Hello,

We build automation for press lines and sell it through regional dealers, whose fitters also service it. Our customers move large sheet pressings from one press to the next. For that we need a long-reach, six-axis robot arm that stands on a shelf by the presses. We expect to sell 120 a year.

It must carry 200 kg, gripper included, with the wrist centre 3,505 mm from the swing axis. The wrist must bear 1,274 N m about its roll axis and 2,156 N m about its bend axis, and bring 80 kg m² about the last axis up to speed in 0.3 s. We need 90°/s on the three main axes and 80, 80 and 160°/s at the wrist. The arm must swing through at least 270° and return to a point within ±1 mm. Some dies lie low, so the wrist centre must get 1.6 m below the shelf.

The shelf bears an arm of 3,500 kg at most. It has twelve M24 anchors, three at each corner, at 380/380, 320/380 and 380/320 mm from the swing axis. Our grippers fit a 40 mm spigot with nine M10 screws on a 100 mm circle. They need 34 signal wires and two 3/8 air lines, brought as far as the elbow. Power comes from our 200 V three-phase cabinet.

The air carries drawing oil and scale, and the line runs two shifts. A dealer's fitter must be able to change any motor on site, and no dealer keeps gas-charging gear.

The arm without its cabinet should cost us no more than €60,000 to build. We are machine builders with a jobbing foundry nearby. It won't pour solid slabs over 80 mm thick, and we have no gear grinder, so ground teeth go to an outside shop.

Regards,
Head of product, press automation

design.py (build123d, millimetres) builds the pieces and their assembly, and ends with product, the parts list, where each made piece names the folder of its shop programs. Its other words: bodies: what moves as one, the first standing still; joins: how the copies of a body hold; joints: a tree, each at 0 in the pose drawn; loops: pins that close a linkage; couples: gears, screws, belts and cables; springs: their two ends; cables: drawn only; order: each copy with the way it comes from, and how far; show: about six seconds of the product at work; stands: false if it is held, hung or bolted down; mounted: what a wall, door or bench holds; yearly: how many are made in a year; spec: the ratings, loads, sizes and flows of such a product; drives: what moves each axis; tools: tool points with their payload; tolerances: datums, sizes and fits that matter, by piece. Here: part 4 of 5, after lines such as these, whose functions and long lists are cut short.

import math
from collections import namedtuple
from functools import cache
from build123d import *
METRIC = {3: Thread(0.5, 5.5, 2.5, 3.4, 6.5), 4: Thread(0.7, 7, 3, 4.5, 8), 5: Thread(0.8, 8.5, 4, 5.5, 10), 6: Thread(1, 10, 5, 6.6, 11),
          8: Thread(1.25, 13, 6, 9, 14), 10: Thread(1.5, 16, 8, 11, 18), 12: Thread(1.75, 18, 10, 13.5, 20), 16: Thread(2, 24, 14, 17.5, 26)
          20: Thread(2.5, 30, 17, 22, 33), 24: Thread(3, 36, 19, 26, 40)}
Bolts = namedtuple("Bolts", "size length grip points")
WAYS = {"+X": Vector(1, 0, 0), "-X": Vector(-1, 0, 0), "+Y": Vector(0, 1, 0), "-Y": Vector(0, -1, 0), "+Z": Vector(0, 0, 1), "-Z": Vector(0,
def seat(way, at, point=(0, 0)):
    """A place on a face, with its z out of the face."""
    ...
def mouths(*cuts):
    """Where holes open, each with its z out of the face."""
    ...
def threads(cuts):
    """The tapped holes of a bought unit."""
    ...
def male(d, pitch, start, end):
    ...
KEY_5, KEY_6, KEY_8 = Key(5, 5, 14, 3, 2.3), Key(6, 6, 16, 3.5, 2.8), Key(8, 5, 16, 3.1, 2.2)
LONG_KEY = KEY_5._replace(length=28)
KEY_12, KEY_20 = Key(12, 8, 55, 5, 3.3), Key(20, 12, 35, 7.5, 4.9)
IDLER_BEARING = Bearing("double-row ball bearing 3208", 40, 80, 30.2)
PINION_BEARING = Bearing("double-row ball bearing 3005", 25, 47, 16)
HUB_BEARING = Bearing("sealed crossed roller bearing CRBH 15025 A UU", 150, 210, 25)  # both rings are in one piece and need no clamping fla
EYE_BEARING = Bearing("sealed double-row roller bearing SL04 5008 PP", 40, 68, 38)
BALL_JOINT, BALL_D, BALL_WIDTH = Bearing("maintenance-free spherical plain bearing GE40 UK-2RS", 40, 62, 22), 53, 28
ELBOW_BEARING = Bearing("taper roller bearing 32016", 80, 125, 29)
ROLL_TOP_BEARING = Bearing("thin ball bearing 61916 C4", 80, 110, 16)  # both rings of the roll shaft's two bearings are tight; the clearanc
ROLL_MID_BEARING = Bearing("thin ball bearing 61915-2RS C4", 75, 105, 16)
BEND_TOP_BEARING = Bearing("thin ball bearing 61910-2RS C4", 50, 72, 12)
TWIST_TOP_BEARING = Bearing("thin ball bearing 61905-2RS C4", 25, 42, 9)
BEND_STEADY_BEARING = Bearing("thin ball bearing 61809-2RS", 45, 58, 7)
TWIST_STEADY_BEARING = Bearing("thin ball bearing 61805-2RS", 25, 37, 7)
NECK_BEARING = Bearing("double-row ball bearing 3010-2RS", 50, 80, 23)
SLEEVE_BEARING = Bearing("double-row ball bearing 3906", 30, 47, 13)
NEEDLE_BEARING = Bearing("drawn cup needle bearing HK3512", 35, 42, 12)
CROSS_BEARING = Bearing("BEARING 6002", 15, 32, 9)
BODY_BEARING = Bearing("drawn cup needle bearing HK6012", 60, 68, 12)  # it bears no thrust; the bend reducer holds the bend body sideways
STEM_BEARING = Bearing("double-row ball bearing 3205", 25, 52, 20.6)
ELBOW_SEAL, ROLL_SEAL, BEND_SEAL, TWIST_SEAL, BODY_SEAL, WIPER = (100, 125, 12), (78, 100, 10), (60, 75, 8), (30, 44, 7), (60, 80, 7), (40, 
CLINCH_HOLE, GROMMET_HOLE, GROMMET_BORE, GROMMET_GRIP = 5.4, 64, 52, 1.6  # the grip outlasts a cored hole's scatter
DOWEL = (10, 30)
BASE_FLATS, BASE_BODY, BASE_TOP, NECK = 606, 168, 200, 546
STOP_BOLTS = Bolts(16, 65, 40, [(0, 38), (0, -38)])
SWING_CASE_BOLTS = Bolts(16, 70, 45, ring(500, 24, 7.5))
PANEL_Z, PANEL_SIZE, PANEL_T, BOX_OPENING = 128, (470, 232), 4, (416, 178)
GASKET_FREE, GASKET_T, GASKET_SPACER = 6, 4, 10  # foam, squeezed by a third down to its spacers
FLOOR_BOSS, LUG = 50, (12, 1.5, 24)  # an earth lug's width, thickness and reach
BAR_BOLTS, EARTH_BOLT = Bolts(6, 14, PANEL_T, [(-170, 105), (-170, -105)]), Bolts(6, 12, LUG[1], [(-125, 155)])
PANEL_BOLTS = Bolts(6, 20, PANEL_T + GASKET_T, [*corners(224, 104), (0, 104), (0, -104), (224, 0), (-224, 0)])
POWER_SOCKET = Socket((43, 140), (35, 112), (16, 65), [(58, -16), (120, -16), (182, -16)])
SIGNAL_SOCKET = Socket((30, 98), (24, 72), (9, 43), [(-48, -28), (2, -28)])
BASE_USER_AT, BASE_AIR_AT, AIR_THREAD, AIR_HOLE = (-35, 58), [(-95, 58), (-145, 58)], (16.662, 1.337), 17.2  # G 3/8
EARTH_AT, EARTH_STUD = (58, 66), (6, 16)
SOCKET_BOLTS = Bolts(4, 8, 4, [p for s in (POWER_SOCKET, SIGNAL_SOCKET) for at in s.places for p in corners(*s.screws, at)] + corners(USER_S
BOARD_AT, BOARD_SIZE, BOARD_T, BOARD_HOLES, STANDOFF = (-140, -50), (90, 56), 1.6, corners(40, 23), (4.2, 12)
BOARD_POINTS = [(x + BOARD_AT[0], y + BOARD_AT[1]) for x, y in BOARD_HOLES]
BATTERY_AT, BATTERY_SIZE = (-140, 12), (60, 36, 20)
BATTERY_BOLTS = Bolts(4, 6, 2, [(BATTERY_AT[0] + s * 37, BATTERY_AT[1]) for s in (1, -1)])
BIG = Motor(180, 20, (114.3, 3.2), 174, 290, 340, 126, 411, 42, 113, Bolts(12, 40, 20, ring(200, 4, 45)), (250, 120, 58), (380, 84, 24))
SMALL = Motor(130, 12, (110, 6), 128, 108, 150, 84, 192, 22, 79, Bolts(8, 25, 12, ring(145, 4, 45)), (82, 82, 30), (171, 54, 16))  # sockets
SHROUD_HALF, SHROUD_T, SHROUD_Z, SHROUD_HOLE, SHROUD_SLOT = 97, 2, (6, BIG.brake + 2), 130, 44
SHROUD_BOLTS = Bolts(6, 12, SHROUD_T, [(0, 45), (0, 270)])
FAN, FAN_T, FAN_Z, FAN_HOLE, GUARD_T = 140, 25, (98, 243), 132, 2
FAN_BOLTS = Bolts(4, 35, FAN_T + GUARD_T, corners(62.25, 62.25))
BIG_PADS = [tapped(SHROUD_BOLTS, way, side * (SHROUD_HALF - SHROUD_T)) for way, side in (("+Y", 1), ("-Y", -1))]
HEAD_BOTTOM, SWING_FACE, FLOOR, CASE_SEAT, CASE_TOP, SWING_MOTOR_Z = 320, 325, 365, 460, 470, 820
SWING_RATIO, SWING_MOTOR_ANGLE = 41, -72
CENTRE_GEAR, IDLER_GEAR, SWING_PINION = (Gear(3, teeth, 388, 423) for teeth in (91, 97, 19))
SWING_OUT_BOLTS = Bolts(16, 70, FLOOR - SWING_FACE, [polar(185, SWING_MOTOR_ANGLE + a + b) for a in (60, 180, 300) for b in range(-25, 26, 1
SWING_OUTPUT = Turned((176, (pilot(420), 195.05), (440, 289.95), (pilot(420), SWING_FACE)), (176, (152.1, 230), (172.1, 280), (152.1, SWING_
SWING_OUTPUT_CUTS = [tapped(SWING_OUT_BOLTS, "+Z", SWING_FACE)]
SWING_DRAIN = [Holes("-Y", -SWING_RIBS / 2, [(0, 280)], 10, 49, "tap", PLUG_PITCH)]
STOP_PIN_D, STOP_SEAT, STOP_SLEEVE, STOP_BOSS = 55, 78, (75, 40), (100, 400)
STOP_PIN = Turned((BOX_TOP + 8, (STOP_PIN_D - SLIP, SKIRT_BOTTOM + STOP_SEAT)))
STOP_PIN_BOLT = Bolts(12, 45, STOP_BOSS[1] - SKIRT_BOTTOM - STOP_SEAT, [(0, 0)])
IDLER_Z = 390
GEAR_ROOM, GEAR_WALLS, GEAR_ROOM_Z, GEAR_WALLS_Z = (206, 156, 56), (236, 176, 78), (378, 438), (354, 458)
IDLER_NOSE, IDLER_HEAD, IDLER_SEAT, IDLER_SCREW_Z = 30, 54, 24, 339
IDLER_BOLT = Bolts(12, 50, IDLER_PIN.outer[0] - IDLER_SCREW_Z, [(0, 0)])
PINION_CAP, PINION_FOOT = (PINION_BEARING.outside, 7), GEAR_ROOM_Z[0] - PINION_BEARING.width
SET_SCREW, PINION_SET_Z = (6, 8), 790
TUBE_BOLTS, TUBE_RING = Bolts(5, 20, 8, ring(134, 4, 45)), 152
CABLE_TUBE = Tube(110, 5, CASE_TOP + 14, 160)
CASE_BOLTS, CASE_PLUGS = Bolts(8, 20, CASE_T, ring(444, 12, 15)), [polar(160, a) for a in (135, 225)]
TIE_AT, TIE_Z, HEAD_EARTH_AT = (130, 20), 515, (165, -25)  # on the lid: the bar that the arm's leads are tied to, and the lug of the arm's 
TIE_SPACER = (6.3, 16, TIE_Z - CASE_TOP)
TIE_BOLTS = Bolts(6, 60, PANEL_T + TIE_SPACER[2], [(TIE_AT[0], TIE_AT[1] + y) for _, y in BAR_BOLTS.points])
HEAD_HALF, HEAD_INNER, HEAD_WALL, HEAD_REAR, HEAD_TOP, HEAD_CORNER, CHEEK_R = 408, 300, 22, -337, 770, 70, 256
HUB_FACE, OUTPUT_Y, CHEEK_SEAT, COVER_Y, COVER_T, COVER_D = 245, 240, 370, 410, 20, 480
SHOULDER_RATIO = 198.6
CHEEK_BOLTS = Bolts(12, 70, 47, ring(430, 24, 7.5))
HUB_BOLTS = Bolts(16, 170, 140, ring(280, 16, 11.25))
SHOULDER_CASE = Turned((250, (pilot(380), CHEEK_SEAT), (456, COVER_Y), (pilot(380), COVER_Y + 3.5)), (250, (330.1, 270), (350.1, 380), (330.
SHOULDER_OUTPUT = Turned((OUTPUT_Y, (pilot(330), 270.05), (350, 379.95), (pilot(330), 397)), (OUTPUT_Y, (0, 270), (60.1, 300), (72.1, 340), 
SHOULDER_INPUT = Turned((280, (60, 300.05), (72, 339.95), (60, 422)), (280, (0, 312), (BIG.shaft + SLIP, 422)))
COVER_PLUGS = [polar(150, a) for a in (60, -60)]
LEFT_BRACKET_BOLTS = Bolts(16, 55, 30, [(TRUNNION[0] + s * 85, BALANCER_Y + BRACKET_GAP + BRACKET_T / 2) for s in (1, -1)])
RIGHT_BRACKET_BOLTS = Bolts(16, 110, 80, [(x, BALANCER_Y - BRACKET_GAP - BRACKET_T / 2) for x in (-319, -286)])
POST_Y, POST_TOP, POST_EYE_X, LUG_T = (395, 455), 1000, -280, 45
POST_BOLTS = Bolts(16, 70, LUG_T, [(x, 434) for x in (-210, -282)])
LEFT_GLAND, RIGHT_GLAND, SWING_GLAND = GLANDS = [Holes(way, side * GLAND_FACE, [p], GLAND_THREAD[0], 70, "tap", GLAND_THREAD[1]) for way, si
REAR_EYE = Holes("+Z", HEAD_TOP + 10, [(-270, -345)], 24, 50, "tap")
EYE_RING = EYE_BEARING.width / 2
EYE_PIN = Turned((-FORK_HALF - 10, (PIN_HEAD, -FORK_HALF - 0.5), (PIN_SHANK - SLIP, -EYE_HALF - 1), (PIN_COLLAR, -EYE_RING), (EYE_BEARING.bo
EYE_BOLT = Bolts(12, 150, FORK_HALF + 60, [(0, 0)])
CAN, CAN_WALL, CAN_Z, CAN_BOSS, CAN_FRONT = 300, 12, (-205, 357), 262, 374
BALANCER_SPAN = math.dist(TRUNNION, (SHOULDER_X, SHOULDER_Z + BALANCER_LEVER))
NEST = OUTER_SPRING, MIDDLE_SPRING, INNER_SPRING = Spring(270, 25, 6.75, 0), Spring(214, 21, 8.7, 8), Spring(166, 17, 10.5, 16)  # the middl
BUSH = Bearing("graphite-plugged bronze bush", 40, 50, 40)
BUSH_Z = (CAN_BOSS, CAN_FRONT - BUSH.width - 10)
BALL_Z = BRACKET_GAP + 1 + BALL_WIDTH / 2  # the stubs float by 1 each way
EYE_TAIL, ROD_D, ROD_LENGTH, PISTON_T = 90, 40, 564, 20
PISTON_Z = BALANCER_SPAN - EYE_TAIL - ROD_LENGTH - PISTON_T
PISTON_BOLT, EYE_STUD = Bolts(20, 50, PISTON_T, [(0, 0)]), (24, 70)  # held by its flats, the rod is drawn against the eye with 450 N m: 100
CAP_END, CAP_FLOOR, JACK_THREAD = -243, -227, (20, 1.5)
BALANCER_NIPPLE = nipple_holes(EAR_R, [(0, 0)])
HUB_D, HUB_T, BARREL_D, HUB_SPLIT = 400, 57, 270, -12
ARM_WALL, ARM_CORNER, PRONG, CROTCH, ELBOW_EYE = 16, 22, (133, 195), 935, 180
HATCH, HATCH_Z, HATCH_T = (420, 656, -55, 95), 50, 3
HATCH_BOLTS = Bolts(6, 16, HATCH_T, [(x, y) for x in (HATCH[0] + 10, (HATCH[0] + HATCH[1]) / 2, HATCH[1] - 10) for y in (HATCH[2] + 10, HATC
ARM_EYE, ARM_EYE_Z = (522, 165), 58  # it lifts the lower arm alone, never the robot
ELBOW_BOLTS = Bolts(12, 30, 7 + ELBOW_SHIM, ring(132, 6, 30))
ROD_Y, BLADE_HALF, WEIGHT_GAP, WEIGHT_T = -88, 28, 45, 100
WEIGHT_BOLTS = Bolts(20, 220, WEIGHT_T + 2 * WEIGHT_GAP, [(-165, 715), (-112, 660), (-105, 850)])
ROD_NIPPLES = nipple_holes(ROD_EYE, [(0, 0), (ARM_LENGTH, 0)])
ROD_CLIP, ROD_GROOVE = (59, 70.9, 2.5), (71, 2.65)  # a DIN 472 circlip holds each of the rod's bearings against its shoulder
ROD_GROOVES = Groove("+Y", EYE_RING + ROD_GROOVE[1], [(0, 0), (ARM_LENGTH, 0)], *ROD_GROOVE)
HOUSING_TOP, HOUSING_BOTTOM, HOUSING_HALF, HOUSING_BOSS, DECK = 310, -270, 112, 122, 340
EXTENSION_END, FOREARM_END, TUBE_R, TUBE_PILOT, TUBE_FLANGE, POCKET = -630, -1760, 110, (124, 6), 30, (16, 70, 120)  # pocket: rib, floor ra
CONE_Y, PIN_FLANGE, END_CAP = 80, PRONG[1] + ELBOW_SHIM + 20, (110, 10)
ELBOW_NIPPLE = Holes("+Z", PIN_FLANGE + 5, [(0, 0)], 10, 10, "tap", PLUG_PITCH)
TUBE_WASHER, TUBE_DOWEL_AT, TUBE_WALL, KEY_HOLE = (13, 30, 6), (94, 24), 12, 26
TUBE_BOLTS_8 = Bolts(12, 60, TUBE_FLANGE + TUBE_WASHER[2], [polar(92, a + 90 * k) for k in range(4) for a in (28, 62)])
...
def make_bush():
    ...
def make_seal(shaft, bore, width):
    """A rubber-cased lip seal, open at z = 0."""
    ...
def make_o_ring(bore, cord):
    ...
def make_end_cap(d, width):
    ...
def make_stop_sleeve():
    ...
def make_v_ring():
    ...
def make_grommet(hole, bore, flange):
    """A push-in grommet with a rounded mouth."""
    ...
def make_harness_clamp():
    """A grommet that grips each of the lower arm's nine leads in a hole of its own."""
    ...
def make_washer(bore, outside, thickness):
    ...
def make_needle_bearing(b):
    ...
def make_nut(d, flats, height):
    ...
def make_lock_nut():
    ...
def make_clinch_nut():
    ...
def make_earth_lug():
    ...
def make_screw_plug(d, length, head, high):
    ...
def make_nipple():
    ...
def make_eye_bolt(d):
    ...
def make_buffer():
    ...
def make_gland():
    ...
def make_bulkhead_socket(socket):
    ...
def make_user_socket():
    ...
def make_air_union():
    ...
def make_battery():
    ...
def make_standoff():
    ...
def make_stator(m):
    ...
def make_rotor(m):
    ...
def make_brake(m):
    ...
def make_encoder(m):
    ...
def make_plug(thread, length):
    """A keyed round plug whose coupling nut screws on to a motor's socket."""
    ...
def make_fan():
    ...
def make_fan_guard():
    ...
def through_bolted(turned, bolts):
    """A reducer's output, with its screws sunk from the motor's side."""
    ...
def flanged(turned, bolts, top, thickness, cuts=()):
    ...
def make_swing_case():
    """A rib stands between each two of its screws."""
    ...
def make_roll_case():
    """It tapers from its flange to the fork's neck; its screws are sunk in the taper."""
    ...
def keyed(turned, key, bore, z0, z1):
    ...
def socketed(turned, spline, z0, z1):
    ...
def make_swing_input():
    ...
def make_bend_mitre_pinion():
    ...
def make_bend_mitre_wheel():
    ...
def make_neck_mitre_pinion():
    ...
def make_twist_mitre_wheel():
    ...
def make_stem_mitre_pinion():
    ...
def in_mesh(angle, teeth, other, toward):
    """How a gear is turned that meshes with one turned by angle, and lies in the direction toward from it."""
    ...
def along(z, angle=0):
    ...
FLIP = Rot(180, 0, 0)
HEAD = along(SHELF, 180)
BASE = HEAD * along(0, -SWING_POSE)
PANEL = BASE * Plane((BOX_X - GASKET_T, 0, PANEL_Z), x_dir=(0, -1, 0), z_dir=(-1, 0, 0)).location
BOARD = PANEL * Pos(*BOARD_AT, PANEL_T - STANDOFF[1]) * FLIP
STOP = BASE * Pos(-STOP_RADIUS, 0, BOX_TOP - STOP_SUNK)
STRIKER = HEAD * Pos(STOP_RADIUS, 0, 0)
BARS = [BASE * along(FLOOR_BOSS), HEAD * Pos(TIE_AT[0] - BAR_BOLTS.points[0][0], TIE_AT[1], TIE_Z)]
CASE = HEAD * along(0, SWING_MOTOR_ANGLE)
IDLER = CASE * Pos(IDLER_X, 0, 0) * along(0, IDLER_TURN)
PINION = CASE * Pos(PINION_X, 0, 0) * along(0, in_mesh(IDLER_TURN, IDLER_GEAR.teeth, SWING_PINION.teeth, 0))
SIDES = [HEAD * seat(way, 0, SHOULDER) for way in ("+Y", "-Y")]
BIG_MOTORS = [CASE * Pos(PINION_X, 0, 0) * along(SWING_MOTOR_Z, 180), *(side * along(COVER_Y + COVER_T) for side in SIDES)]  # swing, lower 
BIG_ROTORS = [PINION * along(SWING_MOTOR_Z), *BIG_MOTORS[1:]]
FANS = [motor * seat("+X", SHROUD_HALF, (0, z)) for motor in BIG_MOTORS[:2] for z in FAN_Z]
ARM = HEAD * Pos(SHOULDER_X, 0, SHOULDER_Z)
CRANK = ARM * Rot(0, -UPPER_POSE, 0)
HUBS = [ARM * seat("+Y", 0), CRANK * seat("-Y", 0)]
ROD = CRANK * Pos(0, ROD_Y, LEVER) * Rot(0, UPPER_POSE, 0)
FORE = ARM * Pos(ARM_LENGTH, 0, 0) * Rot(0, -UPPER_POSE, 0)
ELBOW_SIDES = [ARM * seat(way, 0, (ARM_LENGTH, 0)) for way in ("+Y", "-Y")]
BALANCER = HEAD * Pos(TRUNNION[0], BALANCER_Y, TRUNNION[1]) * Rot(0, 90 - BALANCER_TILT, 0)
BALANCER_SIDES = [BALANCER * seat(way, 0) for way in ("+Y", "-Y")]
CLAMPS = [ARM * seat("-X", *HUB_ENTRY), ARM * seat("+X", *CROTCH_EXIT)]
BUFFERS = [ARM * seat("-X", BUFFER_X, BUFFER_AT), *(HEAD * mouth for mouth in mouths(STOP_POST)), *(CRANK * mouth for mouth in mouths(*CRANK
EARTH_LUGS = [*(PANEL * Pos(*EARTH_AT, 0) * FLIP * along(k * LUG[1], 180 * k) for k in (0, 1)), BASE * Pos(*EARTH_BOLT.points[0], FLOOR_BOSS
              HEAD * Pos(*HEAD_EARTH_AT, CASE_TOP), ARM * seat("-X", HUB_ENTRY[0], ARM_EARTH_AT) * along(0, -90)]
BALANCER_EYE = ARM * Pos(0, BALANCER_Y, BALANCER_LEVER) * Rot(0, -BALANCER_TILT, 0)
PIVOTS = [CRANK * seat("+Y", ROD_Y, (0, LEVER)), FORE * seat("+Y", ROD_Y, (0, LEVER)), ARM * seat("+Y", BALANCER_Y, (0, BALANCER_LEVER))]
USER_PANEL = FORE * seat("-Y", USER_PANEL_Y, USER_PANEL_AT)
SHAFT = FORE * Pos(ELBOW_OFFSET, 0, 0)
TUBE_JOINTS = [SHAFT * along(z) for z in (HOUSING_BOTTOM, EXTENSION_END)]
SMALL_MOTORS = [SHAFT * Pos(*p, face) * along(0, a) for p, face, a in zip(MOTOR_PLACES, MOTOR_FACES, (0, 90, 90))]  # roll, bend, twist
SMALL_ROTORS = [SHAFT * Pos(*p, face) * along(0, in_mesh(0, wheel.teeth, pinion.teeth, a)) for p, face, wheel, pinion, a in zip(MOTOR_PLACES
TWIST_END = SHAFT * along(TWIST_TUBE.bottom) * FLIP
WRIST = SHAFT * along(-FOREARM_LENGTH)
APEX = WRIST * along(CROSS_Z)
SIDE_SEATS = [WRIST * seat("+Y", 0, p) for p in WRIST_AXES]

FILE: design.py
SIDE_AXLES = [SIDE_SEATS[0], SIDE_SEATS[1] * along(0, in_mesh(0, TWIST_WHEEL_GEAR.teeth, TWIST_PINION_GEAR.teeth, -90))]  # on the bend axis, on the cross axis
CROSS_AXLE = SIDE_SEATS[1] * along(0, in_mesh(0, BEND_WHEEL_GEAR.teeth, BEND_PINION_GEAR.teeth, -90))
BEND = WRIST * seat("-Y", 0)
TWIST = WRIST * seat("-Z", 0)

BEARINGS = {"Idler": IDLER_BEARING, "Pinion": PINION_BEARING, "Hub": HUB_BEARING, "Eye": EYE_BEARING, "Elbow": ELBOW_BEARING, "Roll top": ROLL_TOP_BEARING,
            "Roll mid": ROLL_MID_BEARING, "Bend top": BEND_TOP_BEARING, "Twist top": TWIST_TOP_BEARING, "Neck": NECK_BEARING, "Sleeve": SLEEVE_BEARING,
            "Cross": CROSS_BEARING, "Stem": STEM_BEARING, "Bend steady": BEND_STEADY_BEARING, "Twist steady": TWIST_STEADY_BEARING}
BEARING_PLACES = {
    "Idler": [IDLER * along(IDLER_Z)], "Pinion": [PINION * along(PINION_FOOT)], "Hub": [HUBS[0] * along(HUB_SPLIT)],
    "Eye": [pivot * along(-EYE_RING) for pivot in PIVOTS], "Elbow": [side * along(CONE_Y) for side in ELBOW_SIDES],
    "Roll top": [SHAFT * along(ROLL_TOP_Z)], "Roll mid": [SHAFT * along(EXTENSION_END + TUBE_PILOT[1] + 0.2)], "Bend top": [SHAFT * along(BEND_TOP_Z)], "Twist top": [SHAFT * along(TWIST_TOP_Z)],
    "Bend steady": [SHAFT * along(STEADY_Z[0])], "Twist steady": [SHAFT * along(z) for z in STEADY_Z],
    "Neck": [WRIST * along(ROLL_FACE - NECK_BEARING.width)], "Sleeve": [*(s * along(48) for s in SIDE_SEATS), APEX * along(31)],
    "Cross": [SIDE_SEATS[0] * along(SIDE_Y + LONG_HUB), SIDE_SEATS[1] * along(SIDE_Y + SHIM), SIDE_SEATS[1] * along(-52)], "Stem": [TWIST * along(STEM_BEARING_AT)]}
SHIMMED = {"Neck": BEARING_PLACES["Neck"], "Sleeve": BEARING_PLACES["Sleeve"][2:], "Cross": [BEARING_PLACES["Cross"][2] * along(CROSS_BEARING.width + SHIM), BEARING_PLACES["Cross"][1]], "Stem": BEARING_PLACES["Stem"]}
SCREWS = {
    "Swing case screw": SWING_CASE_BOLTS, "Stop screw": STOP_BOLTS, "Panel screw": PANEL_BOLTS, "Socket screw": SOCKET_BOLTS, "Battery screw": BATTERY_BOLTS,
    "Board screw": Bolts(3, 8, BOARD_T, BOARD_POINTS), "Head screw": SWING_OUT_BOLTS, "Gear case screw": CASE_BOLTS, "Cable tube screw": TUBE_BOLTS, "Swing motor screw": BIG.bolts,
    "Shoulder motor screw": BIG.bolts._replace(length=35), "Bar screw": BAR_BOLTS, "Earth screw": EARTH_BOLT._replace(points=[(0, 0)]), "Retainer screw": RETAINER_BOLTS,
    "Shroud screw": SHROUD_BOLTS, "Fan screw": FAN_BOLTS, "Cheek screw": CHEEK_BOLTS, "Hub screw": HUB_BOLTS, "Left bracket screw": LEFT_BRACKET_BOLTS,
    "Right bracket screw": RIGHT_BRACKET_BOLTS, "Post screw": POST_BOLTS, "Eye screw": EYE_BOLT, "Piston screw": PISTON_BOLT, "Stop pin screw": STOP_PIN_BOLT, "Pinion screw": PINION_BOLT,
    "Idler screw": IDLER_BOLT, "Tie screw": TIE_BOLTS, "Extension screw": EXTENSION_BOLTS, "Hatch screw": HATCH_BOLTS, "Weight screw": WEIGHT_BOLTS, "Elbow screw": ELBOW_BOLTS, "Tube screw": TUBE_BOLTS_8, "Wrist case screw": GEARBOX_BOLTS,
    "User panel screw": USER_PANEL_BOLTS, "User socket screw": USER_BOLTS, "Motor plate screw": LID_BOLTS, "Wrist motor screw": SMALL.bolts,
    "Twist motor screw": SMALL.bolts._replace(length=SMALL.bolts.length + SPACER_T), "Roll case screw": ROLL_CASE_BOLTS, "Fork screw": ROLL_OUT_BOLTS, "Drum screw": BEND_CASE_BOLTS,
    "Bend body screw": BEND_OUT_BOLTS, "Trunnion screw": TRUNNION_BOLTS, "Side cover screw": SIDE_BOLTS, "Fixed flange screw": TWIST_CASE_BOLTS, "Tool flange screw": TWIST_OUT_BOLTS}


def each(places, piece):
    return [place * piece for place in places]


def screws(name, frames, way, at):
    """The screws of one joint, with their heads on the face at."""
    bolts = SCREWS[name]
    return [frame * seat(way, at, p) * make_screw(bolts.size, bolts.length) for frame in frames for p in bolts.points]


def inner_rings(name):
    return each(BEARING_PLACES[name], make_inner_ring(BEARINGS[name]))


def outer_rings(name):
    return each(BEARING_PLACES[name], make_outer_ring(BEARINGS[name]))


def shims(name):
    return each([frame * along(-SHIM) for frame in SHIMMED[name]], make_washer(*SHIMS[name], SHIM))


def keys(*seats):
    return [frame * Pos(s.d / 2 - s.key.sunk, 0, s.z) * make_key(s.key) for frame, s in seats]


def plugged(motors, socket, length):
    z, reach, thread = socket
    return each([motor * seat("-X", -reach, (0, z)) for motor in motors], make_plug(thread, length))


if __name__ == "__main__":
    grease_plugs = [*(HEAD * Pos(*p, CASE_TOP) for p in CASE_PLUGS), *(side * Pos(*p, COVER_Y + COVER_T) for side in SIDES for p in COVER_PLUGS),
                    *(SHAFT * Pos(*p, LID_Z + LID_T) for p in LID_PLUGS), *(BEND * Pos(*p, 230) for p in DRUM_PLUGS), *(WRIST * seat("+Y", 135, p) for p in SIDE_PLUGS),
                    *(BASE * mouth for mouth in mouths(*SWING_DRAIN)), *(WRIST * mouth for mouth in mouths(*ROLL_PORTS, *NECK_PORTS, *BODY_PORTS)), *(TWIST * mouth for mouth in mouths(*TWIST_PORTS))]
    nipples = [frame * mouth for frame, holes in ((ROD, ROD_NIPPLES), (BALANCER_EYE, BALANCER_NIPPLE), *((side, ELBOW_NIPPLE) for side in ELBOW_SIDES)) for mouth in mouths(holes)]
    air_ports = [*(PANEL * Pos(*p, 0) for p in BASE_AIR_AT), *(USER_PANEL * Pos(*p, 0) for p in ELBOW_AIR_AT)]
    assembly = Compound(children=[
        BASE * make_base(),  # Base-1
        *each(BARS, make_harness_bar()),  # Harness bar
        *screws("Bar screw", BARS[:1], "+Z", PANEL_T),  # Bar screw
        *each([HEAD * Pos(*p, CASE_TOP) for p in TIE_BOLTS.points], make_washer(*TIE_SPACER)),  # Tie spacer
        *screws("Tie screw", [HEAD], "+Z", TIE_Z + PANEL_T),  # Tie screw
        *each(EARTH_LUGS, make_earth_lug()),  # Earth lug
        *screws("Earth screw", EARTH_LUGS[2:], "+Z", LUG[1]),  # Earth screw
        PANEL * Pos(*EARTH_AT, PANEL_T) * FLIP * make_pin(*EARTH_STUD),  # Earth stud-1
        EARTH_LUGS[1] * along(LUG[1]) * make_lock_nut(),  # Earth nut-1
        PANEL * along(-(GASKET_T + GASKET_FREE) / 2) * make_panel_gasket(),  # Panel gasket-1
        *each([PANEL * Pos(*p, -GASKET_T) for p in PANEL_BOLTS.points], make_washer(6.3, GASKET_SPACER, GASKET_T)),  # Gasket spacer
        PANEL * make_connector_panel(),  # Connector panel-1
        *screws("Panel screw", [PANEL], "+Z", PANEL_T),  # Panel screw
        *each([PANEL * Pos(*p, PANEL_T) for p in POWER_SOCKET.places], make_bulkhead_socket(POWER_SOCKET)),  # Power socket
        *each([PANEL * Pos(*p, PANEL_T) for p in SIGNAL_SOCKET.places], make_bulkhead_socket(SIGNAL_SOCKET)),  # Signal socket
        *each([PANEL * Pos(*BASE_USER_AT, PANEL_T), USER_PANEL * Pos(*ELBOW_USER_AT, PANEL_T)], make_user_socket()),  # User socket
        *screws("Socket screw", [PANEL], "+Z", PANEL_T + 4),  # Socket screw
        *each([port * along(PANEL_T) for port in air_ports], make_air_union()),  # Air union
        *each([port * FLIP for port in air_ports], make_nut(AIR_THREAD[0], 22, 7)),  # Union nut
        *each([PANEL * Pos(*p, PANEL_T) * FLIP for p in BOARD_POINTS], make_standoff()),  # Standoff
        BOARD * make_battery_board(),  # Battery board-1
        *screws("Board screw", [PANEL], "-Z", PANEL_T - STANDOFF[1] - BOARD_T),  # Board screw
        PANEL * Pos(*BATTERY_AT, 0) * FLIP * make_battery(),  # Battery pack-1
        *screws("Battery screw", [PANEL], "-Z", -BATTERY_BOLTS.grip),  # Battery screw
        STOP * make_stop_block(),  # Stop block-1
        *screws("Stop screw", [STOP], "+Z", STOP_BOLTS.grip),  # Stop screw
        STRIKER * make_stop_pin(),  # Stop pin-1
        STRIKER * along(STOP_PIN.outer[0] + 2) * make_stop_sleeve(),  # Stop sleeve-1
        *screws("Stop pin screw", [STRIKER], "+Z", STOP_BOSS[1]),  # Stop pin screw
        BASE * make_swing_case(),  # Swing reducer case-1
        HEAD * turned_piece(SWING_OUTPUT, SWING_OUTPUT_CUTS),  # Swing reducer output-1
        CASE * make_swing_input(),  # Swing reducer input-1
        *screws("Swing case screw", [BASE], "+Z", BASE_TOP + SWING_CASE_BOLTS.grip),  # Swing case screw
        HEAD * make_head(),  # Head-1
        *screws("Head screw", [HEAD], "+Z", FLOOR),  # Head screw
        CASE * make_centre_gear(),  # Centre gear-1
        IDLER * make_idler_pin(),  # Idler pin-1
        IDLER * make_idler_gear(),  # Idler gear-1
        IDLER * along(IDLER_Z - 2.5) * make_circlip(72, 83.4, 2.5),  # Idler bore clip-1
        *screws("Idler screw", [IDLER], "-Z", IDLER_SCREW_Z),  # Idler screw
        PINION * make_pinion_shaft(),  # Pinion shaft-1
        PINION * along(GEAR_WALLS_Z[0]) * make_end_cap(*PINION_CAP),  # Pinion end cap-1
        HEAD * along(CASE_SEAT) * make_swing_gear_case(),  # Swing gear case-1
        *screws("Gear case screw", [HEAD], "+Z", CASE_TOP),  # Gear case screw
        HEAD * make_cable_tube(),  # Cable tube-1
        HEAD * along(CASE_TOP) * make_cable_tube_ring(),  # Cable tube ring-1
        *screws("Cable tube screw", [HEAD], "+Z", CASE_TOP + TUBE_BOLTS.grip),  # Cable tube screw
        HEAD * along(CENTRE_GEAR.z1) * make_v_ring(),  # Tube seal-1
        *each([HEAD * along(CABLE_TUBE.top), HEAD * along(CABLE_TUBE.bottom) * FLIP], make_grommet(CABLE_TUBE.d - 2 * CABLE_TUBE.wall, 88, CABLE_TUBE.d)),  # Tube grommet
        *each(CLAMPS, make_harness_clamp()),  # Harness clamp
        FORE * seat("+Z", DECK, DECK_EXIT) * make_grommet(GROMMET_HOLE, GROMMET_BORE, GROMMET_HOLE + 12),  # Harness grommet-1
        *each(BIG_MOTORS, make_stator(BIG)),  # Main stator
        *each(BIG_ROTORS, make_rotor(BIG)),  # Main rotor
        *each(BIG_MOTORS, make_brake(BIG)),  # Main brake
        *each(BIG_MOTORS, make_encoder(BIG)),  # Main encoder
        *screws("Swing motor screw", BIG_MOTORS[:1], "+Z", BIG.thick),  # Swing motor screw
        *screws("Shoulder motor screw", BIG_MOTORS[1:], "+Z", BIG.thick),  # Shoulder motor screw
        *plugged(BIG_MOTORS, BIG.power, 70),  # Main power plug
        *plugged(BIG_MOTORS, BIG.signal, 42),  # Main encoder plug
        *each(BIG_MOTORS[:2], make_fan_shroud()),  # Fan shroud
        *screws("Shroud screw", BIG_MOTORS[:2], "+Y", SHROUD_HALF),  # Shroud screw
        *screws("Shroud screw", BIG_MOTORS[:2], "-Y", -SHROUD_HALF),  # Shroud screw
        *each([fan * Pos(*p, -SHROUD_T) * FLIP for fan in FANS for p in FAN_BOLTS.points], make_clinch_nut()),  # Fan nut
        *each(FANS, make_fan()),  # Fan
        *each([fan * along(FAN_T) for fan in FANS], make_fan_guard()),  # Fan guard
        *screws("Fan screw", FANS, "+Z", FAN_BOLTS.grip),  # Fan screw
        *each(SIDES, flanged(SHOULDER_CASE, CHEEK_BOLTS, COVER_Y, COVER_Y - CHEEK_SEAT)),  # Shoulder reducer case
        *each(HUBS, through_bolted(SHOULDER_OUTPUT, HUB_BOLTS)),  # Shoulder reducer output
        *each(SIDES, keyed(SHOULDER_INPUT, KEY_12, BIG.shaft, 364, 422)),  # Shoulder reducer input
        *screws("Hub screw", HUBS, "+Z", OUTPUT_Y + HUB_BOLTS.grip),  # Hub screw
        *each([side * along(COVER_Y) for side in SIDES], make_shoulder_cover()),  # Shoulder cover
        *screws("Cheek screw", SIDES, "+Z", CHEEK_SEAT + CHEEK_BOLTS.grip),  # Cheek screw
        *each(grease_plugs, make_screw_plug(10, 8, 14, 3)),  # Grease plug
        *each(nipples, make_nipple()),  # Grease nipple
        *each([HEAD * mouth for mouth in mouths(*GLANDS)], make_gland()),  # Cable gland
        HEAD * make_lifting_post(),  # Lifting post-1
        *screws("Post screw", [HEAD], "-Z", HEAD_TOP - LUG_T),  # Post screw
        *each([HEAD * Pos(POST_EYE_X, sum(POST_Y) / 2, POST_TOP), HEAD * mouths(REAR_EYE)[0]], make_eye_bolt(24)),  # Head eye bolt
        HEAD * make_left_bracket(),  # Left bracket-1
        HEAD * make_right_bracket(),  # Right bracket-1
        *screws("Left bracket screw", [HEAD], "+Z", HEAD_TOP + LEFT_BRACKET_BOLTS.grip),  # Left bracket screw
        *screws("Right bracket screw", [HEAD], "+Z", HEAD_TOP + RIGHT_BRACKET_BOLTS.grip),  # Right bracket screw
        *each([side * along(BALL_Z) for side in BALANCER_SIDES], make_ball()),  # Ball inner ring
        *each([side * along(BALL_Z) for side in BALANCER_SIDES], make_ball_race()),  # Ball outer ring
        *each([BALANCER * along(z) for z in BUSH_Z], make_bush()),  # Bronze bush
        BALANCER * along(CAN_FRONT) * FLIP * make_seal(*WIPER),  # Rod wiper-1
        BALANCER * make_balancer_tube(),  # Balancer tube-1
        BALANCER * make_balancer_head(),  # Balancer head-1
        *each(BALANCER_SIDES, make_balancer_trunnion()),  # Balancer trunnion
        BALANCER * make_balancer_cap(),  # Balancer cap-1
        BALANCER * seat("-Z", CAP_END) * make_screw_plug(JACK_THREAD[0], 14, 25, 4),  # Jack plug-1
        BALANCER * along(PISTON_Z) * make_outer_spring(),  # Outer spring-1
        BALANCER * along(PISTON_Z + MIDDLE_SPRING.step) * make_middle_spring(),  # Middle spring-1
        BALANCER * along(PISTON_Z + INNER_SPRING.step) * make_inner_spring(),  # Inner spring-1
        BALANCER * along(PISTON_Z + PISTON_T) * make_balancer_rod(),  # Balancer rod-1
        BALANCER * along(PISTON_Z) * make_balancer_piston(),  # Balancer piston-1
        *screws("Piston screw", [BALANCER], "-Z", PISTON_Z),  # Piston screw
        BALANCER * along(BALANCER_SPAN - EYE_TAIL + EYE_STUD[1] / 2) * make_stud(*EYE_STUD),  # Eye stud-1
        BALANCER_EYE * make_balancer_eye(),  # Balancer eye-1
        ARM * make_lower_arm(),  # Lower arm-1
        ARM * along(HATCH_Z) * make_arm_hatch(),  # Arm hatch-1
        *screws("Hatch screw", [ARM], "+Z", HATCH_Z + HATCH_T),  # Hatch screw
        ARM * Pos(*ARM_EYE, ARM_EYE_Z) * along(0, 55) * make_eye_bolt(20),  # Arm eye bolt-1
        *each(BUFFERS, make_buffer()),  # Arm buffer
        CRANK * make_crank(),  # Crank-1
        CRANK * seat("-Y", ROD_Y - WEIGHT_GAP) * make_right_weight(),  # Right weight-1
        CRANK * seat("-Y", ROD_Y + WEIGHT_GAP + WEIGHT_T) * make_left_weight(),  # Left weight-1
        *screws("Weight screw", [CRANK], "-Y", ROD_Y - WEIGHT_GAP - WEIGHT_T),  # Weight screw
        ROD * make_link_rod(),  # Link rod-1
        *each([ROD * seat("+Y", EYE_RING, p) for p in ROD_GROOVES.centres], make_circlip(*ROD_CLIP)),  # Rod clip
        *each(PIVOTS, make_eye_pin()),  # Eye pin
        *each(PIVOTS, make_eye_sleeve()),  # Eye sleeve
        *screws("Eye screw", PIVOTS, "-Z", EYE_PIN.outer[0]),  # Eye screw
        *each(ELBOW_SIDES, make_elbow_pin()),  # Elbow pin
        *each([side * along(PRONG[1]) for side in ELBOW_SIDES], make_elbow_shim()),  # Elbow shim
        *screws("Elbow screw", ELBOW_SIDES, "+Z", PRONG[1] + ELBOW_BOLTS.grip),  # Elbow screw
        *each([side * along(HOUSING_BOSS) * FLIP for side in ELBOW_SIDES], make_seal(*ELBOW_SEAL)),  # Elbow seal
        *each([side * along(CONE_Y - END_CAP[1] - 2) for side in ELBOW_SIDES], make_end_cap(*END_CAP)),  # Elbow end cap
        FORE * make_elbow_housing(),  # Elbow housing-1
        USER_PANEL * make_user_panel(),  # User panel-1
        *screws("User panel screw", [USER_PANEL], "+Z", PANEL_T),  # User panel screw
        *screws("User socket screw", [USER_PANEL], "+Z", PANEL_T + 4),  # User socket screw
        SHAFT * make_extension_tube(),  # Extension tube-1
        SHAFT * make_forearm(),  # Forearm-1
        *each([joint * Pos(*TUBE_DOWEL_AT, -DOWEL[1] / 2) for joint in TUBE_JOINTS], make_pin(*DOWEL)),  # Tube dowel
        *each([TUBE_JOINTS[1] * seat("-Z", -TUBE_FLANGE, p) for p in TUBE_BOLTS_8.points], make_washer(*TUBE_WASHER)),  # Tube washer
        *screws("Extension screw", TUBE_JOINTS[:1], "-Z", -EXTENSION_BOLTS.grip),  # Extension screw
        *screws("Tube screw", TUBE_JOINTS[1:], "-Z", -TUBE_BOLTS_8.grip),  # Tube screw
        SHAFT * make_wrist_gear_case(),  # Wrist gear case-1
        *screws("Wrist case screw", [SHAFT], "+Z", HOUSING_TOP + GEARBOX_BOLTS.grip),  # Wrist case screw
        SHAFT * along(LID_Z) * make_motor_plate(),  # Motor plate-1
        *screws("Motor plate screw", [SHAFT], "+Z", LID_Z + LID_T),  # Motor plate screw
        *each([*(SHAFT * Pos(*p, LID_Z - SMALL_DOWEL[1] / 2) for p in LID_DOWELS), *(WRIST * seat("+Y", SIDE_Y - SMALL_DOWEL[1] / 2, p) for p in SIDE_DOWELS)], make_pin(*SMALL_DOWEL)),  # Cover dowel
        SMALL_MOTORS[2] * along(-SPACER_T) * make_motor_spacer(),  # Motor spacer-1
        *each(SMALL_MOTORS, make_stator(SMALL)),  # Wrist stator
        *each(SMALL_ROTORS, make_rotor(SMALL)),  # Wrist rotor
        *each(SMALL_MOTORS, make_brake(SMALL)),  # Wrist brake
        *each(SMALL_MOTORS, make_encoder(SMALL)),  # Wrist encoder
        *screws("Wrist motor screw", SMALL_MOTORS[:2], "+Z", SMALL.thick),  # Wrist motor screw
        *screws("Twist motor screw", SMALL_MOTORS[2:], "+Z", SMALL.thick),  # Twist motor screw
        *plugged(SMALL_MOTORS, SMALL.power, 48),  # Wrist power plug
        *plugged(SMALL_MOTORS, SMALL.signal, 26),  # Wrist encoder plug
        SMALL_ROTORS[0] * make_roll_pinion(),  # Roll pinion-1
        SMALL_ROTORS[1] * make_bend_pinion(),  # Bend pinion-1
        SMALL_ROTORS[2] * make_twist_pinion(),  # Twist pinion-1
        *each([rotor * seat("-Z", PINION_ENDS[0]) for rotor in SMALL_ROTORS], make_washer(*PINION_WASHER)),  # Pinion washer
        *screws("Pinion screw", SMALL_ROTORS, "-Z", PINION_ENDS[0] - PINION_WASHER[2]),  # Pinion screw
        PINION * seat("+Y", BIG.shaft / 2 + SET_SCREW[1], (0, PINION_SET_Z)) * make_stud(*SET_SCREW),  # Set screw-1
        SHAFT * along(ROLL_SEAL_Z + ROLL_SEAL[2]) * FLIP * make_seal(*ROLL_SEAL),  # Roll seal-1
        SHAFT * along(ROLL_WHEEL.z1) * FLIP * make_seal(*BEND_SEAL),  # Bend seal-1
        SHAFT * along(BEND_WHEEL.z1) * FLIP * make_seal(*TWIST_SEAL),  # Twist seal-1
        SHAFT * make_roll_tube(),  # Roll tube-1
        SHAFT * make_roll_top_stub(),  # Roll top stub-1
        WRIST * make_roll_end_stub(),  # Roll end stub-1

        SHAFT * along(JOURNAL_Z) * make_roll_journal(),  # Roll journal-1
        SHAFT * make_lower_roll_tube(),  # Lower roll tube-1
        SHAFT * make_roll_wheel(),  # Roll wheel-1
        SHAFT * make_bend_tube(),  # Bend tube-1
        SHAFT * make_bend_top_stub(),  # Bend top stub-1
        WRIST * make_bend_end_stub(),  # Bend end stub-1
        SHAFT * make_bend_wheel(),  # Bend wheel-1
        SHAFT * along(JOURNAL_Z) * make_bend_journal(),  # Bend journal-1
        SHAFT * along(BEND_SLEEVE_Z) * make_bend_sleeve(),  # Bend sleeve-1
        *each([SHAFT * along(z) for z in (BEND_SLEEVE_Z + JOURNAL_HALF, BEND_TUBE.bottom)], make_lower_bend_tube()),  # Lower bend tube
        SHAFT * along(STEADY_Z[0] - BEND_SNAP[2]) * make_circlip(*BEND_SNAP),  # Bend snap ring-1
        SHAFT * make_twist_tube(),  # Twist tube-1
        SHAFT * make_twist_top_stub(),  # Twist top stub-1
        TWIST_END * make_twist_stub(),  # Twist stub-1
        SHAFT * make_twist_wheel(),  # Twist wheel-1
        *each([SHAFT * along(z) for z in TWIST_SNAP_Z], make_circlip(*TWIST_SNAP)),  # Twist snap ring
        *keys((SHAFT, ROLL_TOP_KEY), (SHAFT, BEND_TOP_KEY), *((axle, SLEEVE_KEY) for axle in SIDE_AXLES)),  # Key 8
        *keys((SHAFT, TWIST_TOP_KEY)),  # Key 6
        *keys(*((CROSS_AXLE, s) for s in CROSS_KEYS)),  # Key 5
        *keys((SIDE_AXLES[0], INPUT_KEY)),  # Long key
        WRIST * make_roll_case(),  # Roll reducer case-1
        WRIST * through_bolted(ROLL_OUTPUT, ROLL_OUT_BOLTS),  # Roll reducer output-1
        WRIST * socketed(ROLL_INPUT, ROLL_SPLINE, 342, 384),  # Roll reducer input-1
        *screws("Roll case screw", [WRIST], "-Z", ROLL_FLANGE - ROLL_CASE_BOLTS.grip),  # Roll case screw
        *screws("Fork screw", [WRIST], "+Z", ROLL_FACE + ROLL_OUT_BOLTS.grip),  # Fork screw
        WRIST * make_wrist_fork(),  # Wrist fork-1
        APEX * make_bend_mitre_pinion(),  # Bend mitre pinion-1
        CROSS_AXLE * FLIP * make_bend_mitre_wheel(),  # Bend mitre wheel-1
        APEX * make_neck_mitre_pinion(),  # Neck mitre pinion-1
        TWIST * make_stem_mitre_pinion(),  # Stem mitre pinion-1
        SIDE_AXLES[0] * make_twist_mitre_wheel(),  # Stem mitre wheel-1
        SIDE_AXLES[1] * make_twist_mitre_wheel(),  # Neck mitre wheel-1
        *shims("Neck"),  # Neck shim
        *shims("Sleeve"),  # Sleeve shim
        *shims("Cross"),  # Cross shim
        *shims("Stem"),  # Stem shim
        SIDE_SEATS[0] * make_wrist_trunnion(),  # Wrist trunnion-1
        SIDE_SEATS[1] * make_cross_cartridge(),  # Cross cartridge-1
        *each([s * along(TRUNNION_SEAT) for s in SIDE_SEATS], make_trunnion_shim()),  # Trunnion shim
        SIDE_SEATS[0] * along(O_RING_GROOVE[1] + O_RING_GROOVE[2] / 2) * make_o_ring(*O_RING),  # Trunnion O-ring-1
        SIDE_SEATS[0] * along(BODY_SEAL_Y) * make_seal(*BODY_SEAL),  # Body seal-1
        *each([s * along(29) for s in SIDE_SEATS], make_needle_bearing(NEEDLE_BEARING)),  # Needle bearing
        SIDE_SEATS[0] * along(BODY_BEARING_Y) * make_needle_bearing(BODY_BEARING),  # Body bearing-1
        *each([s * along(61) for s in SIDE_SEATS], make_circlip(42.6, 49.4, 1.75)),  # Trunnion clip
        *screws("Trunnion screw", SIDE_SEATS, "+Z", TRUNNION_HEADS),  # Trunnion screw
        SIDE_AXLES[0] * make_bend_input_shaft(),  # Bend input shaft-1
        CROSS_AXLE * make_cross_shaft(),  # Cross shaft-1
        SIDE_AXLES[0] * make_bend_side_wheel(),  # Bend side wheel-1
        CROSS_AXLE * make_bend_side_pinion(),  # Bend side pinion-1
        SIDE_AXLES[0] * make_twist_side_wheel(),  # Twist side wheel-1
        SIDE_AXLES[1] * make_twist_side_pinion(),  # Twist side pinion-1
        WRIST * make_side_cover(),  # Side cover-1
        *screws("Side cover screw", [WRIST], "+Y", SIDE_Y + SIDE_BOLTS.grip),  # Side cover screw
        BEND * flanged(BEND_CASE, BEND_CASE_BOLTS, 160, 20),  # Bend reducer case-1
        BEND * through_bolted(BEND_OUTPUT, BEND_OUT_BOLTS),  # Bend reducer output-1
        BEND * socketed(BEND_INPUT, INPUT_SPLINE, 105, 141),  # Bend reducer input-1
        *screws("Bend body screw", [BEND], "+Z", BEND_FACE + BEND_OUT_BOLTS.grip),  # Bend body screw
        BEND * make_drum_cover(),  # Drum cover-1
        *screws("Drum screw", [BEND], "+Z", DRUM_SEAT + BEND_CASE_BOLTS.grip),  # Drum screw
        WRIST * make_bend_body(),  # Bend body-1
        TWIST * make_stem_retainer(),  # Stem retainer-1
        *screws("Retainer screw", [TWIST], "+Z", RETAINER_AT + RETAINER_BOLTS.grip),  # Retainer screw
        TWIST * flanged(TWIST_CASE, TWIST_CASE_BOLTS, FIXED_SEAT, FIXED_SEAT - BARREL_END, TWIST_PORTS),  # Twist reducer case-1
        TWIST * turned_piece(TWIST_OUTPUT, TWIST_OUTPUT_CUTS),  # Twist reducer output-1
        TWIST * socketed(TWIST_INPUT, STEM_SPLINE, 160, 196),  # Twist reducer input-1
        TWIST * make_fixed_flange(),  # Fixed flange-1
        *screws("Fixed flange screw", [TWIST], "+Z", BARREL_END + TWIST_CASE_BOLTS.grip),  # Fixed flange screw
        TWIST * make_tool_flange(),  # Tool flange-1
        TWIST * Pos(*FLANGE_DOWEL_AT, TWIST_FACE - SMALL_DOWEL[1] / 2) * make_pin(*SMALL_DOWEL),  # Flange dowel-1
        *screws("Tool flange screw", [TWIST], "+Z", TWIST_FACE + TWIST_OUT_BOLTS.grip),  # Tool flange screw
        *inner_rings("Idler"),  # Idler inner ring
        *outer_rings("Idler"),  # Idler outer ring
        *inner_rings("Pinion"),  # Pinion inner ring
        *outer_rings("Pinion"),  # Pinion outer ring
        *inner_rings("Hub"),  # Hub inner ring
        *outer_rings("Hub"),  # Hub outer ring
        *inner_rings("Eye"),  # Eye inner ring
        *outer_rings("Eye"),  # Eye outer ring
        *inner_rings("Elbow"),  # Elbow inner ring
        *outer_rings("Elbow"),  # Elbow outer ring
        *inner_rings("Roll top"),  # Roll top inner ring
        *outer_rings("Roll top"),  # Roll top outer ring
        *inner_rings("Roll mid"),  # Roll mid inner ring
        *outer_rings("Roll mid"),  # Roll mid outer ring
        *inner_rings("Bend top"),  # Bend top inner ring
        *outer_rings("Bend top"),  # Bend top outer ring
        *inner_rings("Twist top"),  # Twist top inner ring
        *outer_rings("Twist top"),  # Twist top outer ring
        *inner_rings("Neck"),  # Neck inner ring
        *outer_rings("Neck"),  # Neck outer ring
        *inner_rings("Sleeve"),  # Sleeve inner ring
        *outer_rings("Sleeve"),  # Sleeve outer ring
        *inner_rings("Cross"),  # Cross inner ring
        *outer_rings("Cross"),  # Cross outer ring
        *inner_rings("Stem"),  # Stem inner ring
        *outer_rings("Stem"),  # Stem outer ring
        *inner_rings("Bend steady"),  # Bend steady inner ring
        *outer_rings("Bend steady"),  # Bend steady outer ring
        *inner_rings("Twist steady"),  # Twist steady inner ring
        *outer_rings("Twist steady"),  # Twist steady outer ring
    ])


# ================================================================ the product
def named(name, first=1, last=None):
    return [f"{name}-{k}" for k in range(first, (last or first) + 1)]


def screw_set(name, first=1, last=None):
    """The screws of the first (to last) joint of that name."""
    count = len(SCREWS[name].points)
    return named(name, (first - 1) * count + 1, (last or first) * count)


def place(frame, *point):
    return [round(v, 3) for v in (frame * Pos(*point or (0, 0, 0))).position]


def heading(frame, way="+Z"):
    return [round(v, 6) for v in (frame * Pos(WAYS[way] if way in WAYS else Vector(way).normalized())).position - frame.position]


def made(material, finish, *names):
    return {name: {"folder": name.lower().replace(" ", "_"), "material": material, "finish": finish} for name in names}


def unit(bought, finish, grams, **more):
    return {name: {"bought": bought, "finish": finish, "material": "steel", "grams": g, **more.get(name.split()[-1], {})} for name, g in grams.items()}


def socket_thread(socket):
    z, reach, thread = socket
    return male(thread, 1, (-reach, 0, z), (10 - reach, 0, z))


def plug(bought, socket, grams):
    return {"bought": bought, "finish": "black plastic", "material": "aluminium", "grams": grams, "threads": [{"male": False, "d": socket[2], "pitch": 1, "from": (0, 0, -9), "to": (0, 0, 0)}]}


def hinge(name, on, moves, frame, way="+Z", at=(0, 0, 0), **more):
    return {"name": name, "type": "hinge", "on": on, "moves": moves, "at": place(frame, *at), "axis": heading(frame, way), **more}


def spinner(body, on, frame, z):
    return hinge(body, on, body, frame, at=(0, 0, z))


def couple(follows, drive, ratio, between, **more):
    return {"follows": follows, "drive": drive, "ratio": ratio, "between": between, **more}


def put(copies, frame=HEAD, way="+Z", travel=100, **more):
    return {"put": [copies] if isinstance(copies, str) else copies, "from": heading(frame, way), "travel": travel, **more}


def drive_in(name, frame, way="+Z", first=1, last=None):
    return put(screw_set(name, first, last), frame, way, SCREWS[name].length + 2)


def from_the_side(copy, point, travel):
    """A screw comes in sideways toward the forearm's axis, and is then driven up along it."""
    return {"put": [copy], "path": [[travel * v for v in heading(SHAFT, "-Z")], [120 * v for v in heading(SHAFT, (*point, 0))]]}


def pocket_steps():
    """Each of the forearm's screws comes into its pocket with its washer on."""
    steps, travel = [], TUBE_BOLTS_8.length + 2
    for screw, p in zip(screw_set("Tube screw"), TUBE_BOLTS_8.points):
        steps += [group(screw.lower(), screw, put(screw.replace("screw", "washer"), SHAFT, "+Z", travel)), from_the_side("@" + screw.lower(), p, travel)]
    return steps


def bearing(name, k=1):
    return [f"{name} inner ring-{k}", f"{name} outer ring-{k}"]


def reducer(name, k=1):
    return [f"{name} reducer {part}-{k}" for part in ("case", "output", "input")]


def motor(size, k):
    return [f"{size} {part}-{k}" for part in ("stator", "brake", "encoder", "rotor")]


def group(name, first, *steps):
    return {"group": name, "steps": [{"put": [first] if isinstance(first, str) else first}, *steps]}


def seated(name, k, shaft, housing):
    return [[f"{name} inner ring-{k}", shaft, "press"], [f"{name} outer ring-{k}", housing, "press"]]


def pivot_steps(k):
    return [put(f"Eye pin-{k}", PIVOTS[k - 1], "-Z", 130), put(f"Eye sleeve-{k}", PIVOTS[k - 1], "+Z", 65), drive_in("Eye screw", PIVOTS[k - 1], "-Z", k)]


def eye_steps(k, frame):
    return [put(bearing("Eye", k), frame, "+Y", 55), put(f"Grease nipple-{k}", frame, "+Z", 10)]


def port_steps(first, frame, axis):
    return [put(f"Grease plug-{first + k}", frame, way + axis, 12) for k, way in enumerate("+-")]


def elbow_steps(k):
    side = ELBOW_SIDES[k - 1]
    return [put(f"Elbow end cap-{k}", side, "+Z", 60), put(bearing("Elbow", k), side, "+Z", 50), put(f"Elbow seal-{k}", side, "+Z", 20)]


def elbow_pin_steps(k):
    side = ELBOW_SIDES[k - 1]
    return [put(f"Elbow shim-{k}", side, "+Z", 5), put(f"Elbow pin-{k}", side, "+Z", 130), drive_in("Elbow screw", side, "+Z", k), put(f"Grease nipple-{k + 3}", side, "+Z", 10)]


def shaft_steps(name, key, travel):
    """A drive shaft goes in with its bearing; its wheel follows."""
    return [put(f"@{name.lower()} shaft", SHAFT, "+Z", travel), *[put(f"{name} seal-1", SHAFT, "+Z", 35)] * (name != "Roll"), put(key, SHAFT, "+X", 10), put(f"{name} wheel-1", SHAFT, "+Z", 25)]


def shaft_group(name, welded, *steps):
    return group(name, welded[0], *(put(copy, SHAFT, "-Z", 45) for copy in welded[1:]), *steps)


def steady_steps(k):
    """A bearing of the twist shaft is pushed up it, between two snap rings."""
    return [put(copies, SHAFT, "-Z", STEADY_Z[k - 1] - TWIST_TUBE.bottom + 80) for copies in (f"Twist snap ring-{2 * k - 1}", bearing("Twist steady", k), f"Twist snap ring-{2 * k}")]


def shroud_steps(k):
    frame = BIG_MOTORS[k - 1]
    return [group(f"shroud {k}", f"Fan shroud-{k}", put(named("Fan nut", 8 * k - 7, 8 * k), frame, "-X", 5)), put(f"@shroud {k}", frame, "+Z", 420),
            drive_in("Shroud screw", frame, "+Y", k), drive_in("Shroud screw", frame, "-Y", k + 2),
            put(named("Fan", 2 * k - 1, 2 * k), frame, "+X", 20), put(named("Fan guard", 2 * k - 1, 2 * k), frame, "+X", 10), drive_in("Fan screw", frame, "+X", 2 * k - 1, 2 * k)]


def shoulder_steps(k):
    side = SIDES[k - 1]
    return [put(reducer("Shoulder", k), side, "+Z", 200), drive_in("Hub screw", side, "+Z", k), put(f"Shoulder cover-{k}", side, "+Z", 40), drive_in("Cheek screw", side, "+Z", k),
            put(named("Grease plug", 2 * k + 1, 2 * k + 2), side, "+Z", 15), put(motor("Main", k + 1), side, "+Z", 130), drive_in("Shoulder motor screw", side, "+Z", k)]


def wrist_motor_steps(k):
    return [group(f"wrist motor {k}", motor("Wrist", k), put(f"{WRIST_DRIVES[k - 1]} pinion-1", SHAFT, "-Z", 80), put(f"Pinion washer-{k}", SHAFT, "-Z", 5), drive_in("Pinion screw", SHAFT, "-Z", k)),
            put(f"@wrist motor {k}", SHAFT, "+Z", 260)]


def cartridge_steps(k, wheel, gear, *more):
    """A cartridge is built on the bench, where its mitre wheel stands on the press's table while the gear goes on."""
    return [group(f"cartridge {k}", CARTRIDGES[k - 1], put(f"Needle bearing-{k}", WRIST, "-Y", 20), put(bearing("Sleeve", k), WRIST, "+Y", 30), put(f"Trunnion clip-{k}", WRIST, "+Y", 10),
                  put(wheel, WRIST, "-Y", 60), put(f"Key 8-{2 + k}", SIDE_AXLES[k - 1], "+X", 3), put(gear, WRIST, "+Y", 25), *more),
            put(f"Trunnion shim-{k}", WRIST, "+Y", 60), put(f"@cartridge {k}", WRIST, "+Y", 110), drive_in("Trunnion screw", WRIST, "+Y", k)]


def plug_steps(size, motors):
    return [put([f"{size} power plug-{k}", f"{size} encoder plug-{k}"], frame, "-X", 12) for k, frame in enumerate(motors, 1)]


BLUE, STEEL, BLACK = "#0f74d0 paint", "steel", "black paint"
CAST_LINKS = ("Head", "Lower arm", "Crank", "Link rod", "Elbow housing", "Wrist gear case", "Extension tube", "Forearm", "Wrist fork", "Bend body", "Drum cover", "Side cover")
SWING_TOTAL = SWING_RATIO * CENTRE_GEAR.teeth / SWING_PINION.teeth
WRIST_DRIVES, MOTOR_STAGES = ("Roll", "Bend", "Twist"), [wheel.teeth / pinion.teeth for wheel, pinion in zip(WHEELS, PINIONS)]
BEND_STAGE, TWIST_STAGE = BEND_WHEEL_GEAR.teeth / BEND_PINION_GEAR.teeth, TWIST_WHEEL_GEAR.teeth / TWIST_PINION_GEAR.teeth
SPRINGS = ["Outer spring-1", "Middle spring-1", "Inner spring-1"]
CARTRIDGES = ["Wrist trunnion-1", "Cross cartridge-1"]
ROLL_SHAFT = ["Roll top stub-1", "Roll tube-1", "Roll journal-1", "Lower roll tube-1", "Roll end stub-1"]
BEND_SHAFT = ["Bend top stub-1", "Bend tube-1", "Bend journal-1", "Lower bend tube-1", "Bend sleeve-1", "Lower bend tube-2", "Bend end stub-1"]
TWIST_SHAFT = ["Twist top stub-1", "Twist tube-1", "Twist stub-1"]
PAYLOAD = 200  # kg
BIG_TORQUE, SMALL_TORQUE, TWIST_TORQUE, EFFICIENCY = (48, 119), (14, 28), (14, 20), 0.8  # N m rated and peak; the amplifiers hold the wrist's peaks to what its shafts and reducers bear
ROLL_MOMENT, WRIST_MOMENT = 1274, 2156
TWIST_MOMENT = 750


def drive(joint, size, k, torque, ratio, speed, **more):
    return {"joint": joint, "by": [f"{size} stator-{k}", f"{size} rotor-{k}"], "rated": int(torque[0] * ratio * EFFICIENCY), "peak": int(torque[1] * ratio * EFFICIENCY), "speed": speed, "brake": True, **more}


PIECES = {
    **made("cast iron", BLUE, "Base"),
    **made("ductile iron", BLUE, *CAST_LINKS),
    **made("structural steel S355", BLUE, "Shoulder cover", "Right weight", "Left weight", "Left bracket", "Right bracket", "Stop block", "Motor plate", "Balancer tube", "Balancer head",
           "Balancer trunnion", "Balancer eye", "Balancer cap"),
    **made("structural steel S355", "#0b46b4 paint", "Lifting post"),
    **made("mild steel S235", BLUE, "Connector panel", "User panel", "Arm hatch", "Swing gear case"),
    **made("mild steel S235", "zinc steel", "Harness bar"),
    **made("steel DC01", BLUE, "Fan shroud"),
    **made("steel DC01", STEEL, "Elbow shim", "Trunnion shim"),
    **made("aluminium 6061-T6", BLUE, "Motor spacer"),
    **made("alloy steel 42CrMo4", BLUE, "Elbow pin", "Eye pin"),
    **made("alloy steel 42CrMo4", STEEL, "Idler pin", "Cross shaft", "Bend input shaft", "Wrist trunnion", "Cross cartridge"),
    **made("steel C45", "brass", "Eye sleeve", "Fixed flange", "Tool flange"),
    **made("case-hardening steel 16MnCr5", STEEL, "Centre gear", "Idler gear", "Pinion shaft", "Roll pinion", "Bend pinion", "Twist pinion", "Roll wheel", "Bend wheel", "Twist wheel",
           "Bend side pinion", "Bend side wheel", "Twist side pinion", "Twist side wheel", "Roll top stub", "Bend top stub", "Twist top stub", "Roll end stub", "Bend end stub", "Twist stub"),
    **made("structural steel S355", STEEL, "Cable tube", "Cable tube ring", "Balancer piston", "Roll tube", "Bend tube", "Twist tube", "Lower roll tube", "Lower bend tube", "Roll journal",
           "Bend journal", "Bend sleeve", "Stem retainer"),
    **made("structural steel S355", "zinc steel", "Stop pin"),
    **made("hardened shaft steel", "chrome", "Balancer rod"),
    **made("spring steel", "blackened steel", "Outer spring", "Middle spring", "Inner spring"),
    **made("foam", "black rubber", "Panel gasket"),  # closed-cell NBR
    **made("FR4", "green plastic", "Battery board"),
    **unit("AC servo motor 200 V 7.5 kW, 48 Nm at 1500 rpm, 3000 rpm at most, shaft seal, 24 V brake 72 Nm, absolute encoder", BLACK, {"Main stator": 34000, "Main rotor": 16000, "Main brake": 7500, "Main encoder": 900},
           stator={"threads": threads(BIG_PADS) + socket_thread(BIG.power)}, encoder={"threads": socket_thread(BIG.signal)}),
    **unit("AC servo motor 200 V 2.2 kW, 14 Nm at 1500 rpm, 3000 rpm at most, shaft seal, 24 V brake 19.6 Nm, absolute encoder", BLACK, {"Wrist stator": 6500, "Wrist rotor": 2800, "Wrist brake": 2200, "Wrist encoder": 400},
           stator={"threads": socket_thread(SMALL.power)}, rotor={"threads": threads(ROTOR_CUTS)}, encoder={"threads": socket_thread(SMALL.signal)}),
    **unit(f"hollow cycloidal reducer {SWING_RATIO}:1, 8800 Nm, with main bearings and seals", BLUE, {"Swing reducer case": 75000, "Swing reducer output": 135000, "Swing reducer input": 14000},
           case={"threads": threads(SWING_DRAIN)}, output={"threads": threads(SWING_OUTPUT_CUTS)}),
    **unit(f"cycloidal reducer {SHOULDER_RATIO}:1, 8800 Nm, with main bearings and seals", BLUE, {"Shoulder reducer case": 41000, "Shoulder reducer output": 96000, "Shoulder reducer input": 2300}),
    **unit(f"hollow cycloidal reducer {ROLL_RATIO}:1, 2500 Nm, with main bearings and seals", BLUE, {"Roll reducer case": 17000, "Roll reducer output": 24000, "Roll reducer input": 1900},
           case={"threads": threads(ROLL_PORTS)}),
    **unit(f"cycloidal reducer {BEND_RATIO}:1, 2450 Nm, with main bearings and seals", BLUE, {"Bend reducer case": 9000, "Bend reducer output": 19000, "Bend reducer input": 400}),
    **unit(f"cycloidal reducer {TWIST_RATIO}:1, 1250 Nm, with main bearings and seals", BLUE, {"Twist reducer case": 7300, "Twist reducer output": 9000, "Twist reducer input": 450},
           case={"threads": threads(TWIST_PORTS)}, output={"threads": threads(TWIST_OUTPUT_CUTS)}),
    **unit("spiral mitre gearbox set 72 mm, 1:1, lapped", STEEL, {"Bend mitre pinion": 1200, "Bend mitre wheel": 300}),
    **unit("spiral mitre gearbox set 46 mm, 1:1, lapped, socket pinion", STEEL, {"Neck mitre pinion": 330, "Neck mitre wheel": 240}),
    **unit("spiral mitre gearbox set 46 mm, 1:1, lapped, shaft pinion", STEEL, {"Stem mitre pinion": 750, "Stem mitre wheel": 240}),
    **{f"{name} {side} ring": {"bought": b.name, "finish": STEEL, "material": "steel"} for name, b in BEARINGS.items() for side in ("inner", "outer")},
    "Needle bearing": {"bought": NEEDLE_BEARING.name, "finish": STEEL, "material": "steel", "grams": 27},
    "Body bearing": {"bought": BODY_BEARING.name, "finish": STEEL, "material": "steel"},
    **{f"Ball {side} ring": {"bought": BALL_JOINT.name, "finish": STEEL, "material": "steel"} for side in ("inner", "outer")},
    "Bronze bush": {"bought": "{} {}x{}x{}".format(*BUSH), "finish": "bronze", "material": "bronze"},
    **{name: {"bought": f"ISO4762 M{b.size}x{b.length}", "finish": "blackened steel"} for name, b in SCREWS.items()},  # class 12.9, tightened to torque with a sealing threadlocker
    **{name: {"bought": f"parallel key DIN 6885-{3 if k is KEY_8 else 1} {k.width}x{k.height}x{k.length}", "finish": STEEL, "material": "steel"}
       for name, k in (("Key 5", KEY_5), ("Long key", LONG_KEY), ("Key 6", KEY_6), ("Key 8", KEY_8))},
    **{f"{name} shim": {"bought": "shim ring {}x{}x{}".format(*size, SHIM), "finish": STEEL, "material": "steel"} for name, size in SHIMS.items()},
    "Tube washer": {"bought": "hardened washer DIN 7349, {}x{}x{}".format(*TUBE_WASHER), "finish": "blackened steel", "material": "steel"},
    "Pinion washer": {"bought": "washer ISO 7094, {}x{}x{}".format(*PINION_WASHER), "finish": "zinc steel", "material": "steel"},
    **{name: {"bought": f"circlip {size}", "finish": "blackened steel", "material": "spring steel", "flexible": True}
       for name, size in (("Idler bore clip", "DIN 472 80x2.5"), ("Rod clip", "DIN 472 68x2.5"), ("Trunnion clip", "DIN 472 47x1.75"))},
    **{f"{name} snap ring": {"bought": f"snap ring SW {b.bore}x{size[2]}, a circlip without lugs", "finish": "blackened steel", "material": "spring steel", "flexible": True}
       for name, b, size in (("Bend", BEND_STEADY_BEARING, BEND_SNAP), ("Twist", TWIST_STEADY_BEARING, TWIST_SNAP))},
    **{name: {"bought": f"eye bolt DIN 580 M{d}", "finish": BLUE, "material": "steel", "threads": male(d, METRIC[d].pitch, (0, 0, 0), (0, 0, -1.5 * d))} for name, d in (("Head eye bolt", 24), ("Arm eye bolt", 20))},
    **{f"{name} dowel": {"bought": "ISO2338 {}x{}".format(*size)} for name, size in (("Tube", DOWEL), ("Cover", SMALL_DOWEL), ("Flange", SMALL_DOWEL))},
    "Set screw": {"bought": "ISO4026 M{}x{}".format(*SET_SCREW)},  # with threadlocker, as is the eye stud
    "Eye stud": {"bought": "stud bolt DIN 976 M{}x{}, class 10.9".format(*EYE_STUD), "finish": "blackened steel", "material": "steel", "threads": male(EYE_STUD[0], METRIC[EYE_STUD[0]].pitch, (0, 0, 0), (0, 0, -EYE_STUD[1]))},
    "Standoff": {"bought": f"STANDOFF M3x{STANDOFF[1]}"},
